**Background**

A RAID controller holds unwritten data in its cache memory. When the mains fails, it needs power for long enough to copy that data to flash. We need a supercapacitor backup pack with a lead and plug, for server makers to fit and for technicians to replace. The controller contains the charger and the monitor.

**Goals**

- Deliver 5 W for at least 25 s when new, starting at 5.4 V and ending at 2.7 V at the cells.
- Reach a header 600 mm away.
- Be swapped without tools once the server is off.
- Tell the controller that a pack is plugged in.
- Relieve gas from a failed cell without bursting the pack, and interrupt the current if the lead is shorted.

**Constraints**

- Volume: 100,000 a year.
- The body snaps into an existing chassis clip for a round-ended section 25.8 mm wide and 13.1 mm high. The space is 55 mm long.
- The plug enters an existing shrouded header: six ways at 1.25 mm pitch, with flat tinned pins 0.3 x 0.6 mm that reach 2.3 mm into the plug. The shroud's mouth is 8.5 to 8.7 mm wide and takes a body 3.15 mm high; two keyways below it take ribs 0.7 x 0.4 mm, 2.5 mm either side of the middle.
- Header ways: 1 and 2 are joined in the plug to show presence, 3 is sense and return, 4 is return, 5 is unused and 6 is plus.
- The lead may be tugged with 5 N while it is routed.
- Server air reaches 55 °C.
- Rigid plastics meet UL 94 V-0.
- The maker assembles capacitor packs and has its own small-part tooling. Its press dies can't cut notches narrower than 0.4 mm. Cells may be heated only briefly.

## Design

**Energy in a 13 mm section**

The load is 5 W for 25 s, or 125 J at the plug, and the lead takes its share on top. The full 5.4 V is too much for one cell, so I need at least two in series. Two cells of 34 F make 17 F. From 5.4 to 2.7 V they give ½ x 17 x (5.4² - 2.7²) = 186 J.

The clip's section suggests two cells side by side. End to end, two 45 mm cells need 90 mm, and I have 55. Three thinner cells in a row could be only about 8 mm in diameter. They would have about 60% of the volume, and each would be charged to only 1.8 V, which stores 44% as much per volume as 2.7 V. That falls far short.

I buy radial cells of 12.5 x 45 mm, rated 3.0 V, in pairs matched to ±4%. In the worst pair the smaller cell sees 5.4 x 1.04 / 2 = 2.81 V.

The casing has to be thin. A moulded box with 0.8 mm walls leaves about 11.3 mm for a can, so I would drop to the 10 mm stock size. Even 50 mm long, such cells give 186 x 0.64 x 50/45 = 132 J, and about a tenth of that is lost in the resistance: 24 s, which is too short. A shrunk PVC film, 0.2 mm thick once shrunk, keeps the 12.5 mm cans. With 0.1 mm of PET jacket on each can, the section is 2 x 12.7 + 0.4 = 25.8 mm by 12.7 + 0.4 = 13.1 mm, which is the clip's size.

**Current at the end of a backup**

Constant power means that the current rises as the voltage falls. The lead has about 0.2 ohm (two 26 AWG wires of 0.735 m at 0.134 ohm/m), and I allow 0.28 ohm for the whole loop. At 2.7 V, 5 W then takes 2.5 A, since (2.7 - 0.28 x 2.5) x 2.5 = 5. The average is about 1.4 A rms.

Over 33 s the wire receives 1.4² x 0.134 x 33 = 8.7 J/m. Its copper would warm by 20 K if it kept all of that, so 26 AWG is enough. The white sense wire joins the minus track and shares the return, but I size black to carry all of it.

**Joining the cells**

I could solder the cell leads directly to each other and to the wires, but the fuse and balancing resistors would then hang loose. A round-ended FR4 board, 23.6 x 12 x 1.6 mm, sits against the cells' lead ends and carries everything. Its four 0.9 mm holes take the 0.6 mm legs, and three 0.7 mm holes take the wires. The tracks and chips belong to the board's layout:

- a 4 A fast fuse in the plus track; a shorted lead draws 5.4 / 0.28 = 19 A
- a 3.9 kilohm resistor across each cell, which passes 2.7 / 3900 = 0.7 mA and keeps the midpoint centred
- power tracks at least 1.1 mm wide

The cans can sit at different potentials. Their jackets therefore turn over both ends, and at the board end they cover the metal up to the rubber bung. At the other end they leave an 8.2 mm circle bare, so that the 8 mm cross-scored vent can open.

Left open, the two circles would be 4.5 mm apart, on cans up to 2.8 V apart. A ring or a screwdriver across them would short a cell without passing the fuse and could burn a hand. A PET film, 23 x 10.3 x 0.125 mm, therefore covers both and laps 1 mm over the jackets. It is stuck only in the 4.5 mm between the circles, so each end is a loose flap, which less than 0.1 bar lifts by 1 mm. The film lies within the outer sleeve's front rim, which guards its edges, and is notched for the lead.

The clipped legs stand 1 mm out of the board and would press into a bare film. A 1.5 mm bed of hot melt buries them by 0.5 mm, and a 0.5 mm polycarbonate cover is pressed onto it.

**Getting the lead out**

A strain relief behind the board would need about 9 mm more, and the 49 mm body would grow to 58. The valley between the two cells is free, so I run the wires forward through it and out at the vent end. The sleeved lead, 3.2 mm across, just fills the valley. Hot melt 9 mm long grips the last 3 mm of the lead sleeve and 6 mm of the wires. The lead leaves about 2.2 mm clear of each jacket's bare circle.

The outer sleeve closes everything in. Its front rim turns in 1.2 mm, with a notch for the lead, and its rear rim laps 2 mm over the cover. It sinks into the cells' grooves and at the board. Three 3 mm holes run along its top at 15 mm pitch; the glue lies between two of them.

**A small plug for 2.5 A**

Stock bronze contacts of this pitch carry about 1 A, and the header has only one plus way. I make the contact from 0.12 mm copper-chromium-zirconium strip in spring temper, tinned. A trough runs its whole length and has 0.216 mm² at its narrowest: 2.5 / 0.216 = 11.6 A/mm².

Two jaws close to 0.22 mm at their dimples, and the 0.3 mm pin opens each by 0.04 mm. As a cantilever 1.45 mm wide and about 1.4 mm long, a jaw presses with 3EIδ/L³ = 1.2 N, at about 480 MPa against a yield of 500. That leaves little for tolerance.

The housing is flame-retardant PA6. A lance over each room drops 0.29 mm behind the contact's ears. Bumps make the nose 8.9 mm wide, so it grips the shroud by friction, and a 9.2 mm flange stops it and gives the fingers an edge. Two ribs underneath fit the keyways. A blue wire loop joins ways 1 and 2.

**Making 100,000 a year**

Half a million contacts justify a progressive die. Its notches are 0.4 and 0.5 mm wide, within what the press tools can cut. The housing is moulded, with slides from the rear for the rooms and from the front for the pin mouths. The cover and the vent film are cut on a steel-rule die. So is the sleeve's film, holes included, which is then folded, seamed and shrunk in a hot tunnel, a short heat that the cells should accept. Jackets are cut from PET tube. I buy the cells, wire, lead tube, cloth tape and hot melt.

**Order of assembly**

1. Reflow the chips on the board. Shrink the jackets on the cells, then solder a discharged pair into the board and clip the legs. Stick the vent film across the cans' other ends.
2. Crimp the wires and push the contacts into the housing until they click.
3. Shrink the lead sleeve on the three long wires, and fold the tape over its end and the blue loop.
4. Solder the wires into the board and glue them into the valley.
5. Lay the glue bed and press on the cover.
6. Slide the outer sleeve on from the board's end and shrink it.
7. Test, discharge and coil the lead.

**Check against the brief**

The model still lacks parts that the design needs before release: the strain relief at the plug, a guard over the vents, and the board's tracks, fuse and resistors.

- **5 W for 25 s:** met when new: 186 J less about 19 J lost in the resistance gives about 33 s, or 30 s if the cells are 10% low. Once ageing has taken about a quarter of the capacitance, the pack falls below 25 s and must be replaced.
- **Clip and space:** met by the drawn sizes. The section is 25.8 x 13.1 mm and parallel up to 40 mm from the front, and the body is 49 mm long. That leaves 6 mm for the guard over the vents and for the lead to turn. This bend and the spread of the shrunk film are to be tested.
- **Reach of 600 mm:** met, about 690 mm.
- **Header:** pitch, pins and ways match. The bumps interfere by 0.2 to 0.4 mm in all, and that grip is to be tested. The buyer must still say whether the header's own pins may carry 2.5 A, and the warming of the mated contacts is to be measured.
- **Swap without tools:** to be tested. Plug and clip hold by friction, but the flange stands out only 0.4 mm a side for the fingers.
- **Presence:** met by the blue loop.
- **Gas relief:** a loose flap of film lies over each vent; opening is to be tested with the film in place and the lead turned in front of it. The film keeps a ring or a screwdriver off the cans, but with both flaps bent up a tool can still short a cell without passing the fuse and burn a hand. That stays open until a stiff guard in front keeps tools out and lets gas through.
- **Shorted lead:** to be tested with the fuse.
- **5 N tug:** not met if one wire takes it all. I estimate that a lance in damp nylon holds 3 N. Three wires that share the tug take 1.7 N each, but one short wire that takes it all could pull out. Before release, the three long wires and the blue loop, which the tape ties to them, must get a strain relief at the plug that keeps the tug off the lances and leaves the contacts free to follow the pins. Still to be worked out are where it holds on to the housing, how much free wire the contacts need, and how much room the server leaves behind the header. Its hold at 5 N and the contacts' freedom are to be tested. At the pack, the hot melt's hold on jackets and wires isn't shown either, and needs a 5 N pull when warm.
- **55 °C:** to be tested. The cells are ordered for 65 °C, and heat still shortens their life.
- **V-0:** met by the board's grade. The cover is only 0.5 mm thick and the housing's ribs 0.25 mm, and each grade must be listed V-0 at that thickness: to be checked.
- **Volume, notches and heat:** the narrowest notch is 0.4 mm, so that limit is met. The line's rate and the cells' temperature in the tunnel, under the shrinking jackets and at soldering are to be tested.

The contact is the tightest piece. If pin and gap together are 0.015 mm slack, a jaw's force drops to about 0.95 N; if they are as much tight, the bend reaches 480 x 0.0475 / 0.04 = 570 MPa and yields slightly. The jaws therefore need a wider gap, a closer tolerance or a stronger strip before release. Force and yielding then both need testing on real strip.

design.py (build123d, millimetres) builds the pieces and their assembly, and ends with product, the parts list, where each made piece names the folder of its shop programs. Its other words: bodies: what moves as one, the first standing still; joins: how the copies of a body hold; flexible: thin and springy; cables: drawn only; order: each copy with the way it comes from, and how far; set: formed after fitting; in_place: wound, tied or threaded where it sits; yearly: how many are made in a year; spec: the ratings, loads, sizes and flows of such a product; tools: tool points with their payload.

FILE: design.py
"""Supercapacitor backup pack for a RAID cache: 5.4 V, 17 F, with a coiled lead and a six-way plug."""
import math

from build123d import *


PEAK_AMPS = 2.5  # 5 W from 2.7 V through 0.28 ohm, at the end of a backup of 33 s and 1.4 A rms

# Cell, 34 F: two in series give 17 F, and 186 J from 5.4 V down to half.
# They are bought as pairs matched to +-4%, which puts 2.81 V at most on a cell that is rated 3.0 V
CAN_D, CELL_L, CAN_EDGE = 12.5, 45, 0.7
JACKET_FILM, JACKET = 0.09, 0.1  # the maker's own jacket, which marks the minus lead: before and after it is shrunk
CELL_D = CAN_D + 2 * JACKET
BARE_D = 8.2
VENT_L, VENT_W, VENT_DEEP, VENT_TURN = 8, 0.15, 0.1, 15
BEAD_AT, BEAD_W, BEAD_DEEP = 42, 3, 0.7  # the groove that squeezes the bung
BUNG_D, BUNG_SUNK = 9.5, 0.5
LEG_D, LEG_PITCH, LEG_PROUD = 0.6, 5, 1

# Link board and end cover
BOARD_W, BOARD_H, BOARD_T = 23.6, 12, 1.6
LEG_HOLE, WIRE_HOLE = 0.9, 0.7
CELL_X = (-CELL_D / 2, CELL_D / 2)
LEG_X = [x + side * LEG_PITCH / 2 for x in CELL_X for side in (-1, 1)]
WIRE_PADS = {"white": (-1.2, -4.6), "black": (0, -2.8), "red": (1.2, -4.6)}
COVER_W, COVER_H, COVER_T = 23.8, 12.1, 0.5
BED_W, BED_H, BED_T = 22, 4.5, 1.5  # the glue that buries the clipped legs and carries the cover

# Outer sleeve; its round-ended section lies in the server's clip
FILM, WALL = 0.18, 0.2  # before and after it is shrunk
PACK_W, PACK_H = 2 * (CELL_D + WALL), CELL_D + 2 * WALL
BOARD_Y = WALL + CELL_L
COVER_Y = BOARD_Y + BOARD_T + BED_T
PACK_L = COVER_Y + COVER_T + WALL
FRONT_EDGE, REAR_EDGE, FRONT_RIM, REAR_RIM = 1, 0.6, 1.2, 2
FLAP_T, FLAP_GAP = 0.125, 0.2  # the film over the vents, and how far it stays clear of the front rim and the lead
WAIST = [(40.2, 0), (42.2, 0.45), (44.4, 0), (46.4, 0.85), (48, 0.55)]  # along the pack, and how far each side has sunk
HOLE_D, HOLE_FIRST, HOLE_PITCH = 3, 9, 15
HOLE_Y = [HOLE_FIRST + k * HOLE_PITCH for k in range(3)]

# Plug, for a shrouded six-way wire-to-board header of 1.25 mm pitch: mouth 8.5 to 8.7 wide, tinned pins of 0.3 x 0.6 that enter 2.3
WAYS, PITCH = 6, 1.25
WAY_X = [(k - (WAYS - 1) / 2) * PITCH for k in range(WAYS)]
WAY_OF = {"blue out": 0, "blue back": 1, "white": 2, "black": 3, "red": 5}
PLUG_W, PLUG_L, FLANGE_W, FLANGE_L = 8.4, 4.2, 9.2, 0.6
PLUG_H, FLANGE_UP = 3.15, 0.25  # the flange stands proud on top, to feed the lances and stiffen their roots
BUMP_H, BUMP_AT, BUMP_IN, BUMP_OUT = 0.25, 3.5, 0.7, 0.4  # the friction lock on each side, with its two flanks
KEY_W, KEY_H, KEY_X = 0.7, 0.4, 2.5
ROOM_W, ROOM_H, ROOM_L, ROOM_R, FLOOR = 1, 2.05, 3.8, 0.35, 0.7
LANCE_W, LANCE_ROOT, LANCE_TIP, LANCE_FREE = 0.7, FLANGE_L, 2.6, 0.4
SLIT_END, RECESS_W = LANCE_TIP + LANCE_FREE, 7.8
BARB_H, BARB_LAND = 0.35, 0.15
CATCH_Z = FLOOR + ROOM_H - BARB_H
RIB_H, RIB_RAMP = 1, 0.6  # the thin ribs between the rooms are kept low beside the lances, so that they fill
PIN_W, PIN_H, PIN_Z, PIN_LEAD = 0.4, 0.7, 1.35, 0.2  # the mouths; their middle above the rooms' floor

# Crimp contact, for 26 AWG wire; it floats in its room and follows the pin. The usual bronze contacts of this pitch carry 1 A, so it and its
# housing are made for PEAK_AMPS: spring-hard CuCrZr strip (85% IACS), 0.22 mm2 at its narrowest, under 14 A a mm2 as copper
STRIP, BEND_R, PLAY, SEAM = 0.12, 0.12, 0.1, 0.02
CONTACT_L, CONTACT_Y = ROOM_L - PLAY, PLAY - ROOM_L
FLAT, SIDE, OPEN_ANGLE = 0.22, 0.55, 77  # the trough that runs its whole length and carries the current: floor, sides, slope
LEAN, LIP_ANGLE, LIP = 6.5, 60, 0.12  # how far the jaws lean in, and the lips that are turned in on their ears
KNEE_ANGLE = 90 + LEAN - OPEN_ANGLE
# Heights above the knee; the lance drops behind the jaws' ears, and their shoulders prop it under a pull
JAW_L, JAW_H, EAR_H = 1.45, 0.8, 0.95
EAR_L = ROOM_L - LANCE_TIP - 2 * PLAY
DIMPLE_D, DIMPLE_H, DIMPLE_AT = 0.2, 0.17, (0.7, 0.55)
# Barrels on strands and on insulation: start, length, and as crimped their folds and the wings' tuck
BARRELS = [(1.85, 0.85, [(OPEN_ANGLE, 0.22)], 0.2), (3.2, 0.5, [(OPEN_ANGLE, SIDE), (90 - OPEN_ANGLE, 0.55)], 0.3)]
CRIMPED_W, CRIMPED_H = 0.56, 0.4  # the strands in their barrel
STRANDS_D, STRANDS_L, STRIPPED_AT, WIRE_Z = 0.48, 1.4, 2.95, 0.58  # the insulation ends midway between the barrels

# Lead: about 690 from the pack to the plug's nose, on wires of 735
LEAD_D = 3.2  # a 4.0 tube, shrunk
LEAD_WALL, LEAD_INSIDE, SNUG = 0.4, 14, 0.05
GLUE_FROM, GLUE_TO, GLUE_W, GLUE_DEEP = 11, 20, 6, 4  # the strain relief, between two of the holes
WIRE_D, WIRE_LAY = 0.85, 0.6  # 26 AWG; a backup warms it by 8 K
LAY_ANGLE = {"red": 0, "white": 120, "black": 240}  # round the lead's middle
# Across and down, from the rear hole to the middle one: black passes under white
VALLEY = {"red": [(1, 0), (1, 0), (1, 0)], "black": [(0, 0), (-0.2, 1), (-1, 0)], "white": [(-1, 0), (-0.5, 0), (0, 0)]}
LEAD_Z = PACK_H - WALL - (LEAD_D + SNUG) / 2
# Its middle line, through three turns that twist round each other
HANK = [
    (-1, -5.5, 9.5), (-2.5, -9.5, 7.5), (-5, -15, 4.5), (-7.5, -21.5, 2.5), (-10, -30.5, 2.5), (-11.5, -40.5, 4.5),
    (-11, -50, 5.5), (-6.5, -57.5, 3.5), (-1, -61.5, 2), (7, -64.5, 1.7), (16, -67.5, 1.7), (26, -68.5, 1.7), (36.5, -66, 1.7),
    (44, -61, 2.5), (50, -53.5, 4.5), (52.5, -44.5, 5), (50, -35, 4), (45, -27, 4), (39, -19.5, 6), (31.5, -14, 7.5),
    (21.5, -11, 8.5), (10.5, -10, 9.5), (1, -12, 10), (-6.5, -15.5, 8), (-14, -21, 5.5), (-19, -28.5, 3.5), (-19, -36.5, 2),
    (-13.5, -44, 1.7), (-6.5, -52.5, 3), (2.5, -62, 5.5), (12, -68.5, 5.5), (22, -73, 6), (32, -73, 6), (40, -69.5, 4.5),
    (47.5, -62.5, 2), (52.5, -54, 1.7), (52, -45.5, 1.7), (48, -36.5, 1.7), (42.5, -29, 2.5), (36, -21.5, 5), (28, -16.5, 7.5),
    (17.5, -14.5, 10.5), (6, -15.5, 11.5), (-3.5, -18.5, 10.5), (-11, -24.5, 7.5), (-15, -32.5, 6), (-16.5, -42, 5),
    (-14.5, -51.5, 3.5), (-8.5, -60, 2), (0, -66.5, 1.7), (11, -71.5, 1.7), (22, -72.5, 2.5), (31, -70.5, 4), (39, -66, 5),
    (45.5, -59.5, 6.5), (50, -49, 8), (51, -36.5, 7.5), (48, -24, 5), (41, -15, 3.5), (30.5, -10, 3.5), (21.5, -11, 4.5),
    (13, -14, 6.5)]

# Tape, folded lengthwise round the lead: middle; where its upper and its lower edge leave the lead (degrees); their lengths
TAPE_T, TAPE_FACING = 0.2, (0.55, -0.35, 0.75)
TAPE = [((4.5, -18, 8.5), -65, 270, 0.2, 0.2), ((-3.5, -23, 10), -55, 270, 0.2, 0.2), ((-11.5, -27.5, 11), -5, 275, 0.6, 0.8),
        ((-18.5, -31.5, 11.5), 50, 280, 1.8, 2.5), ((-25.5, -36.5, 11.5), 65, 275, 1.3, 3.9), ((-30, -42.5, 10.5), 70, 270, 0.4, 5.3),
        ((-33.5, -49, 9), 70, 280, 2.6, 3.8)]
MOUTH = {"blue out": (-0.6, 0.4), "blue back": (-0.5, -0.5), "white": (0.3, 0), "black": (1.2, 0), "red": (2.1, 0)}
BIGHT = (-0.6, 0, 3)  # where the blue loop turns under the tape

PACK_AT = Pos(0, 0, PACK_H / 2)
ALONG_PACK = Rot(-90, 0, 0)
BOARD_AT = PACK_AT * Pos(0, BOARD_Y, 0) * ALONG_PACK
PLUG_AT = Pos(-32, -59, 3.6) * Rot(25, 30, 13)


def can_outline(grow):
    """Half the can's section, or of what lies so far outside it."""
    r, z0, z1 = CAN_D / 2 + grow, JACKET - grow, CELL_L - JACKET + grow
    with BuildSketch() as outline:
        with BuildLine():
            Polyline((r, BEAD_AT - BEAD_W / 2), (r, z0), (0, z0), (0, z1), (r, z1), (r, BEAD_AT + BEAD_W / 2))
            ThreePointArc((r, BEAD_AT + BEAD_W / 2), (r - BEAD_DEEP, BEAD_AT), (r, BEAD_AT - BEAD_W / 2))
        make_face()
        corners = outline.vertices().group_by(Axis.X)[-1].sort_by(Axis.Y)
        fillet([corners[0], corners[-1]], CAN_EDGE + grow)
    return outline.sketch


def make_cell():
    with BuildPart() as cell:
        with BuildSketch(Plane.XZ):
            add(can_outline(0))
        revolve(axis=Axis.Z)
        with BuildSketch(Plane.XY.offset(JACKET)):
            for turn in (VENT_TURN, VENT_TURN + 90):
                Rectangle(VENT_L, VENT_W, rotation=turn)
        extrude(amount=VENT_DEEP, mode=Mode.SUBTRACT)
        bung = Plane.XY.offset(CELL_L - BUNG_SUNK)
        with BuildSketch(bung):
            Circle(BUNG_D / 2)
        extrude(amount=BUNG_SUNK, mode=Mode.SUBTRACT)
        with BuildSketch(bung):
            with GridLocations(LEG_PITCH, 0, 2, 1):
                Circle(LEG_D / 2)
        extrude(amount=BUNG_SUNK + BOARD_T + LEG_PROUD)
    return cell.part


def make_cell_jacket():
    with BuildPart() as jacket:
        with BuildSketch(Plane.XZ):
            add(can_outline(JACKET))
            add(can_outline(0), mode=Mode.SUBTRACT)
            Rectangle(BARE_D, CELL_L, mode=Mode.SUBTRACT)
            with Locations((0, CELL_L)):
                Rectangle(BUNG_D, CELL_L, mode=Mode.SUBTRACT)
        revolve(axis=Axis.Z)
    return jacket.part


def make_link_board():
    with BuildPart() as board:
        with BuildSketch():
            SlotOverall(BOARD_W, BOARD_H)
            with Locations(*[(x, 0) for x in LEG_X]):
                Circle(LEG_HOLE / 2, mode=Mode.SUBTRACT)
            with Locations(*WIRE_PADS.values()):
                Circle(WIRE_HOLE / 2, mode=Mode.SUBTRACT)
        extrude(amount=BOARD_T)
    return board.part


def make_glue_bed():
    """Hot melt along the row of cell legs; the cover is pressed onto it while it is soft."""
    with BuildPart() as bed:
        with BuildSketch():
            SlotOverall(BED_W, BED_H)
        extrude(amount=BED_T)
        with BuildSketch():
            with Locations(*[(x, 0) for x in LEG_X]):
                Circle(LEG_D / 2)
        extrude(amount=LEG_PROUD, mode=Mode.SUBTRACT)
    return bed.part


def make_end_cover():
    with BuildPart() as cover:
        with BuildSketch():
            SlotOverall(COVER_W, COVER_H)
        extrude(amount=COVER_T)
    return cover.part


def shrunk_form(inset):
    """The pack's outside, or what lies so far within it: straight over the cells, waisted at their beads and at the board."""
    rows = [(y0 + (y1 - y0) * k / 4, a + (b - a) * math.sin(math.pi * k / 8) ** 2)
            for (y0, a), (y1, b) in zip(WAIST, WAIST[1:]) for k in range(4)] + WAIST[-1:]
    with BuildPart() as form:
        for y, sunk in rows:
            with BuildSketch(Plane.XZ.offset(-y)):
                SlotOverall(PACK_W - 2 * (inset + sunk), PACK_H - 2 * inset)
        loft()
        ends = form.faces().filter_by(Plane.XZ).sort_by(Axis.Y)
        extrude(ends[0], amount=WAIST[0][0] - inset)
        extrude(ends[-1], amount=PACK_L - WAIST[-1][0] - inset)
        fillet(form.faces().sort_by(Axis.Y)[0].edges(), FRONT_EDGE - inset)
        fillet(form.faces().sort_by(Axis.Y)[-1].edges(), REAR_EDGE - inset)
    return form.part


def make_outer_sleeve():
    with BuildPart() as sleeve:
        add(shrunk_form(0))
        add(shrunk_form(WALL), mode=Mode.SUBTRACT)
        with BuildSketch(Plane.XZ):  # open over the vents, and where the lead leaves
            SlotOverall(PACK_W - 2 * FRONT_RIM, PACK_H - 2 * FRONT_RIM)
            with Locations((0, LEAD_Z - PACK_H / 2)):
                Circle(LEAD_D / 2)
        extrude(amount=-2 * FRONT_EDGE, mode=Mode.SUBTRACT)
        with BuildSketch(Plane.XZ.offset(-PACK_L)):  # the rim that traps the cover
            SlotOverall(COVER_W - 2 * REAR_RIM, COVER_H - 2 * REAR_RIM)
        extrude(amount=REAR_EDGE, mode=Mode.SUBTRACT)
        with BuildSketch(Plane.XY):
            with Locations(*[(0, y) for y in HOLE_Y]):
                Circle(HOLE_D / 2)
        extrude(amount=PACK_H, mode=Mode.SUBTRACT)
    return sleeve.part


def make_vent_film():
    """Keeps metal off the bare cans. It is stuck only between the vents, so that gas lifts its loose ends."""
    with BuildPart() as film:
        with BuildSketch():
            SlotOverall(PACK_W - 2 * (FRONT_RIM + FLAP_GAP), PACK_H - 2 * (FRONT_RIM + FLAP_GAP))
            with Locations((0, PACK_H / 2 - LEAD_Z)):
                Circle(LEAD_D / 2 + FLAP_GAP, mode=Mode.SUBTRACT)
        extrude(amount=FLAP_T)
    return film.part


def contact_rooms():
    with BuildSketch(Plane.XZ) as rooms:
        with Locations(*[(x, FLOOR + ROOM_H / 2) for x in WAY_X]):
            Rectangle(ROOM_W, ROOM_H)
        fillet(rooms.vertices().group_by(Axis.Y)[0], ROOM_R)
    return rooms.sketch


def lance_outline(tip):
    """A lance from the side: a wedge that lifts 0.3 under 0.5 N to let the contact in, and takes a pull on the wire as a strut."""
    with BuildSketch() as outline:
        Polygon((-LANCE_ROOT, FLOOR + ROOM_H), (-LANCE_ROOT, PLUG_H), (-tip, PLUG_H), (-tip, CATCH_Z), (BARB_LAND - LANCE_TIP, CATCH_Z), align=None)
    return outline.sketch


def rib_notches():
    with BuildPart() as notches:
        with BuildSketch(*[Plane.YZ.offset(x + PITCH / 2) for x in WAY_X[:-1]]):
            Polygon((-LANCE_ROOT, FLOOR + ROOM_H), (-SLIT_END, FLOOR + ROOM_H), (-SLIT_END, FLOOR + RIB_H),
                    (-LANCE_ROOT - RIB_RAMP, FLOOR + RIB_H), align=None)
        extrude(amount=(PITCH - LANCE_W) / 2, both=True)
    return notches.part


def make_plug_housing():
    """Rear face at y = 0, nose toward -y, lances on top."""
    with BuildPart() as housing:
        Box(PLUG_W, PLUG_L, PLUG_H, align=(Align.CENTER, Align.MAX, Align.MIN))
        with Locations((0, 0, -KEY_H)):
            Box(FLANGE_W, FLANGE_L, KEY_H + PLUG_H + FLANGE_UP, align=(Align.CENTER, Align.MAX, Align.MIN))
        with Locations((-KEY_X, 0), (KEY_X, 0)):
            Box(KEY_W, PLUG_L, KEY_H, align=(Align.CENTER, Align.MAX, Align.MAX))
        with BuildSketch():
            with Locations((PLUG_W / 2, -BUMP_AT)):
                Polygon((0, -BUMP_IN), (BUMP_H, 0), (0, BUMP_OUT), align=None)
            mirror(about=Plane.YZ)
        extrude(amount=PLUG_H / 2)
        extrude(contact_rooms(), amount=ROOM_L, mode=Mode.SUBTRACT)
        with BuildSketch(Plane.YZ):  # the recess that the lances lie in
            add(lance_outline(SLIT_END))
        extrude(amount=RECESS_W / 2, both=True, mode=Mode.SUBTRACT)
        add(rib_notches(), mode=Mode.SUBTRACT)
        with Locations(*[(x, -LANCE_TIP, CATCH_Z) for x in WAY_X]):  # windows, as wide as the rooms
            Box(ROOM_W, ROOM_L - LANCE_TIP, PLUG_H, align=(Align.CENTER, Align.MAX, Align.MIN), mode=Mode.SUBTRACT)
        with BuildSketch(*[Plane.YZ.offset(x) for x in WAY_X]):
            add(lance_outline(LANCE_TIP))
        extrude(amount=LANCE_W / 2, both=True)
        with BuildSketch(Plane.XZ.offset(PLUG_L)):  # mouths for the header's pins
            with Locations(*[(x, FLOOR + PIN_Z) for x in WAY_X]):
                Rectangle(PIN_W, PIN_H)
        extrude(amount=ROOM_L - PLUG_L, mode=Mode.SUBTRACT)
        nose = housing.faces().sort_by(Axis.Y)[0]
        chamfer([edge for mouth in nose.inner_wires() for edge in mouth.edges()], PIN_LEAD)
    return housing.part


def folded(folds, tuck=0):
    """Half a section of the strip, from the floor's middle: each fold is a bend and a straight. With a tuck, a crimp's wing is rolled over into the wire."""
    with BuildSketch() as section:
        with BuildLine():
            last = Line((0, 0), (FLAT / 2, 0))
            for angle, straight in folds:
                bend = JernArc(last @ 1, last % 1, BEND_R + STRIP, angle)
                last = PolarLine(bend @ 1, straight, direction=bend % 1)
            if tuck:
                end, way = last @ 1, last % 1
                curl = JernArc(end, way, (end.X - SEAM / 2) / (1 + way.Y), 270 - sum(angle for angle, _ in folds))
                PolarLine(curl @ 1, tuck, direction=curl % 1)
            offset(amount=STRIP, side=Side.LEFT)
        make_face()
    return section.sketch


def open_wing(folds, tuck):
    """How long a barrel's sloping side is before it is crimped."""
    return SIDE + (folded(folds, tuck).area - folded([(OPEN_ANGLE, SIDE)]).area) / STRIP


def make_contact(crimped=True):
    """Nose at y = 0, wire toward +y. Two jaws close to 0.22 at their dimples, held to 0.015 with the pin."""
    trough = (OPEN_ANGLE, SIDE)
    sections = [(EAR_L, folded([trough, (KNEE_ANGLE, EAR_H), (LIP_ANGLE, LIP)])), (JAW_L, folded([trough, (KNEE_ANGLE, JAW_H)]))]
    for start, length, *crimp in BARRELS:
        sections += [(start, folded([trough])), (start + length, folded(*crimp) if crimped else folded([(OPEN_ANGLE, open_wing(*crimp))]))]
    with BuildPart() as contact:
        for y0, (y1, section) in zip([0, *dict(sections)], sections):
            with BuildSketch(Plane.XZ.offset(-y0)):
                add(section)
            extrude(amount=y0 - y1)
        inward = Vector(-1, 0, 0).rotate(Axis.Y, -LEAN)
        jaw = next(face for face in contact.faces().filter_by(GeomType.PLANE) if face.normal_at().dot(inward) > 0.999)
        knee = jaw.vertices().group_by(Axis.Y)[0].sort_by(Axis.Z)[0]
        inside = Plane(knee.center(), x_dir=(0, 1, 0), z_dir=-inward)
        for depth, mode in ((0, Mode.ADD), (STRIP, Mode.SUBTRACT)):
            with BuildSketch(inside.offset(depth)):
                with Locations(DIMPLE_AT):
                    Circle(DIMPLE_D / 2 + DIMPLE_H)
            extrude(amount=-DIMPLE_H, taper=45, mode=mode)
        mirror(about=Plane.YZ)
    return contact.part


def make_wire_end():
    """The stripped strands of a wire, as the crimp squeezes them; in the contact's own place."""
    start, length, *_ = BARRELS[0]
    with BuildPart() as strands:
        for y in (STRIPPED_AT - STRANDS_L, start + length):
            with BuildSketch(Plane.XZ.offset(-y)):
                with Locations((0, STRIP + CRIMPED_H / 2)):
                    SlotOverall(CRIMPED_W, CRIMPED_H)
        with BuildSketch(Plane.XZ.offset(-STRIPPED_AT)):
            with Locations((0, WIRE_Z)):
                Circle(STRANDS_D / 2)
        loft(ruled=True)
        add(make_contact(), mode=Mode.SUBTRACT)
    return strands.part


def headings(points):
    """Each point of a line with the way that the line runs there."""
    p = [Vector(v) for v in points]
    steps = [(b - a).normalized() for a, b in zip(p, p[1:])]
    return [(at, (a + b).normalized()) for at, a, b in zip(p, steps[:1] + steps, steps + steps[-1:])]


def across(at, way):
    """The plane square to the lead; its x points to the tape's open side."""
    return Plane(at, x_dir=Vector(TAPE_FACING).cross(way), z_dir=way)


LEAD = headings([(0, LEAD_INSIDE, LEAD_Z), (0, 0, LEAD_Z), *HANK, *[row[0] for row in TAPE]])
LEAD[1] = (LEAD[1][0], LEAD[0][1])  # it leaves the pack straight


def in_arcs(line):
    """Sets a knee between each two points of a line, so that tangent arcs join them all."""
    out = line[:1]
    for (a, u), (b, w) in zip(line, line[1:]):
        chord, lean = (b - a).length, (b - a).dot(u + w)
        reach = chord ** 2 / (lean + math.sqrt(lean ** 2 + 2 * (1 - u.dot(w)) * chord ** 2))
        p, q = a + u * reach, b - w * reach
        out += [((p + q) / 2, (q - p).normalized()), (b, w)]
    return out


def make_lead_sleeve():
    line = in_arcs(LEAD[1:-2])  # it ends under the tape
    with BuildPart() as tube:
        with BuildLine() as middle:
            Line(LEAD[0][0], LEAD[1][0])
            for (a, way), (b, _) in zip(line, line[1:]):
                TangentArc(a, b, tangent=way)
        with BuildSketch(across(*LEAD[0])):
            Circle(LEAD_D / 2)
            Circle(LEAD_D / 2 - LEAD_WALL, mode=Mode.SUBTRACT)
        sweep(path=middle.wire())
    return tube.part

def in_lead(colour, at, way):
    """Where a wire lies at this place of the lead."""
    return across(at, way).from_local_coords(Vector(WIRE_LAY, 0).rotate(Axis.Z, LAY_ANGLE[colour]))


def make_glue_bead():
    """Hot melt in the valley between the cells, round the lead sleeve's end and the three wires."""
    with BuildPart() as bead:
        with BuildSketch(Plane.XZ.offset(-GLUE_FROM)):
            with Locations((0, PACK_H - WALL - GLUE_DEEP / 2)):
                Rectangle(GLUE_W, GLUE_DEEP)
            with Locations(*[(x, PACK_H / 2) for x in CELL_X]):
                Circle(CELL_D / 2, mode=Mode.SUBTRACT)
            with Locations(*[(at.X, at.Z) for at in (in_lead(colour, *LEAD[0]) for colour in LAY_ANGLE)]):
                Circle(WIRE_D / 2, mode=Mode.SUBTRACT)
        extrude(amount=GLUE_FROM - GLUE_TO)
        with BuildSketch(across(*LEAD[0])):
            Circle(LEAD_D / 2 + SNUG)
        extrude(amount=LEAD_INSIDE, mode=Mode.SUBTRACT)
    return bead.part

def make_tape():
    # Where it is closed its edges nearly meet; on the lead they lap
    r = LEAD_D / 2 + SNUG
    with BuildPart() as tape:
        for k, (at, way) in enumerate(in_arcs(LEAD[-len(TAPE):])):
            start, stop, upper, lower = ((a + b) / 2 for a, b in zip(TAPE[k // 2][1:], TAPE[(k + 1) // 2][1:]))
            with BuildSketch(across(at, way)):
                with BuildLine():
                    arcs = [CenterArc((0, 0), radius, start, stop - start) for radius in (r, r + TAPE_T)]
                    for end, length in ((0, -upper), (1, lower)):
                        a, b = (arc @ end for arc in arcs)
                        out = (arcs[0] % end) * length
                        Polyline(a, a + out, b + out, b)
                make_face()
        loft()
    return tape.part


def tail(name):
    """A wire's way from the tape's mouth into the plug, to its crimp."""
    in_plug = [(WAY_X[WAY_OF[name]], y, FLOOR + WIRE_Z) for y in (2, 0, CONTACT_Y + STRIPPED_AT)]
    return [across(*LEAD[-1]).from_local_coords(MOUTH[name]), *map(Plane(PLUG_AT).from_local_coords, in_plug)]


def long_wire(colour):
    """From its joint on the board, along the valley between the cells, through the lead, to the plug."""
    joint = [Plane(BOARD_AT).from_local_coords((*WIRE_PADS[colour], z)) for z in (BOARD_T, -1)]
    top = PACK_H - WALL - WIRE_D / 2
    valley = [(x, HOLE_Y[-1] - k * HOLE_PITCH / 2, top - down) for k, (x, down) in enumerate(VALLEY[colour])]
    sleeved = [(in_lead(colour, at, way), way) for at, way in [((0, GLUE_TO, LEAD_Z), LEAD[0][1]), *LEAD[:-1]]]
    loose = headings([sleeved[-1][0], *tail(colour)])[1:]
    return cable([(at, (0, -1, 0)) for at in joint + valley] + sleeved + loose, f"{colour} plastic")


def blue_loop():
    """Closes two ways of the header, which tells the controller that a pack is there."""
    bight = across(*LEAD[-2]).from_local_coords(BIGHT)
    return cable(headings([*tail("blue out")[::-1], bight, *tail("blue back")]), "#4a82b4 plastic")


def cable(line, finish):
    return {"d": WIRE_D, "finish": finish, "through": [["pack", list(at), list(way)] for at, way in line]}


if __name__ == "__main__":
    cell, jacket, contact, wire_end = make_cell(), make_cell_jacket(), make_contact(), make_wire_end()
    ways = [PLUG_AT * Pos(WAY_X[k], CONTACT_Y, FLOOR) for k in WAY_OF.values()]
    cells = [PACK_AT * Pos(x, WALL, 0) * ALONG_PACK for x in CELL_X]
    assembly = Compound(children=[
        *[place * cell for place in cells],  # Cell
        *[place * jacket for place in cells],  # Cell jacket
        BOARD_AT * make_link_board(),  # Link board-1
        BOARD_AT * Pos(0, 0, BOARD_T) * make_glue_bed(),  # Glue bed-1
        PACK_AT * Pos(0, COVER_Y, 0) * ALONG_PACK * make_end_cover(),  # End cover-1
        PACK_AT * Pos(0, WALL - FLAP_T, 0) * ALONG_PACK * make_vent_film(),  # Vent film-1
        PACK_AT * make_outer_sleeve(),  # Outer sleeve-1
        Location() * make_lead_sleeve(),  # Lead sleeve-1
        Location() * make_glue_bead(),  # Glue bead-1
        Location() * make_tape(),  # Tape-1
        PLUG_AT * make_plug_housing(),  # Plug housing-1
        *[place * contact for place in ways],  # Contact
        *[place * wire_end for place in ways],  # Wire end
    ])

CELLS, LOADED = range(1, len(CELL_X) + 1), range(1, len(WAY_OF) + 1)
PLUG_REAR, PLUG_UNDER = list(Plane(PLUG_AT).y_dir), list(-Plane(PLUG_AT).z_dir)
CELL = "supercapacitor cell 3.0 V 34 F, 65 C, 12.5 x 45, radial leads, bare can, in pairs matched to +-4%"
GLUE = {"bought": "polyamide hot-melt adhesive", "material": "hot melt", "finish": "black plastic", "grams": 0.1}
product = {
    "name": "Supercapacitor backup pack for a RAID cache, 5.4 V 17 F",
    "yearly": 100000,
    "pieces": {
        "Cell": {"bought": CELL, "material": "aluminium", "finish": "aluminium", "grams": 7.3},
        "Cell jacket": {"folder": "cell_jacket", "material": "PET", "finish": "black plastic", "set": True},
        "Link board": {"folder": "link_board", "material": "FR4", "finish": "green"},
        "End cover": {"folder": "end_cover", "material": "PC V0", "finish": "black plastic"},
        "Vent film": {"folder": "vent_film", "material": "PET", "finish": "black plastic"},
        "Outer sleeve": {"folder": "outer_sleeve", "material": "PVC", "finish": "black plastic", "set": True},
        "Lead sleeve": {"bought": "polyolefin heat-shrink tube 4.0, 125 C, VW-1", "material": "polyolefin",
                        "finish": "black rubber", "flexible": True, "grams": 2.5},
        "Glue bead": GLUE,
        "Glue bed": GLUE,
        "Tape": {"bought": "adhesive cloth tape 12 x 0.2", "material": "fabric",
                 "finish": "black fabric", "inside": "#d4d0ca fabric", "grams": 0.1},
        "Plug housing": {"folder": "plug_housing", "material": "PA6 V0", "finish": "white plastic"},
        "Contact": {"folder": "contact", "material": "copper", "finish": "tin", "set": True},  # spring-temper CuCrZr C18150, yield 500 MPa
        # No loose part: the bare end of each of the cables below
        "Wire end": {"bought": "stranded tinned copper wire 26 AWG, stripped end", "material": "copper", "finish": "tin"},
    },
    "bodies": {"pack": []},
    # The outer sleeve is shrunk on, and shuts cells, board and cover in between its rims
    "joins": [*[[f"Cell-{k}", "Link board-1", "solder"] for k in CELLS],
              *[[f"Contact-{k}", f"Wire end-{k}", "crimp"] for k in LOADED],
              *[[f"Contact-{k}", "Plug housing-1", "snap"] for k in LOADED],
              *[[f"Cell jacket-{k}", f"Cell-{k}", "crimp"] for k in CELLS],  # shrunk on
              ["Glue bed-1", "Link board-1", "glue"], ["End cover-1", "Glue bed-1", "glue"],
              *[["Vent film-1", f"Cell jacket-{k}", "glue"] for k in CELLS],  # by a strip of adhesive between the vents
              *[["Glue bead-1", f"Cell jacket-{k}", "glue"] for k in CELLS], ["Glue bead-1", "Lead sleeve-1", "glue"],
              ["Tape-1", "Lead sleeve-1", "glue"]],  # by the tape's own adhesive
    # The long ones are soldered through the board: red is plus, and black and white share the return
    "cables": [*map(long_wire, WIRE_PADS), blue_loop()],
    "order": [
        {"put": ["Link board-1"]},
        *[{"group": f"cell {k}", "steps": [{"put": [f"Cell-{k}"]},
                                           {"put": [f"Cell jacket-{k}"], "from": [0, -1, 0], "travel": 55}]} for k in CELLS],
        *[{"put": [f"@cell {k}"], "from": [0, -1, 0], "travel": 55} for k in CELLS],
        {"put": ["Vent film-1"], "from": [0, -1, 0], "travel": 10},
        *[{"group": f"crimp {k}", "steps": [{"put": [f"Wire end-{k}"]},
                                            {"put": [f"Contact-{k}"], "from": PLUG_UNDER, "travel": 4}]} for k in LOADED],
        {"group": "plug", "steps": [{"put": ["Plug housing-1"]},
                                    *[{"put": [f"@crimp {k}"], "from": PLUG_REAR, "travel": 6} for k in LOADED]]},
        {"put": ["@plug"], "from": [0, 0, 1], "travel": 20},
        {"put": ["Lead sleeve-1"], "in_place": "threaded"},  # straight, before the wires are soldered; coiled last of all
        {"put": ["Tape-1"], "in_place": "wound"},  # folded lengthwise
        {"put": ["Glue bead-1"], "in_place": "poured"},
        {"put": ["Glue bed-1"], "from": [0, 1, 0], "travel": 10},  # laid on soft, from the nozzle
        {"put": ["End cover-1"], "from": [0, 1, 0], "travel": 10},
        {"put": ["Outer sleeve-1"], "from": [0, 1, 0], "travel": 60},
    ],
    # Plug and clip follow their makers' own sizes, and both hold by friction. 5 W take 1 A at 5.4 V, and PEAK_AMPS at 2.7 V.
    # The swap is the plug's; the pack is then lifted out of its clip
    "spec": {"volts": 5.4, "watts": 5, "grams": 22, "amps": {"Contact-3": PEAK_AMPS / 2, "Contact-4": PEAK_AMPS, "Contact-5": PEAK_AMPS},
             "swap": {"pull": PLUG_REAR, "grip": "Plug housing-1", "tools": False}},
}
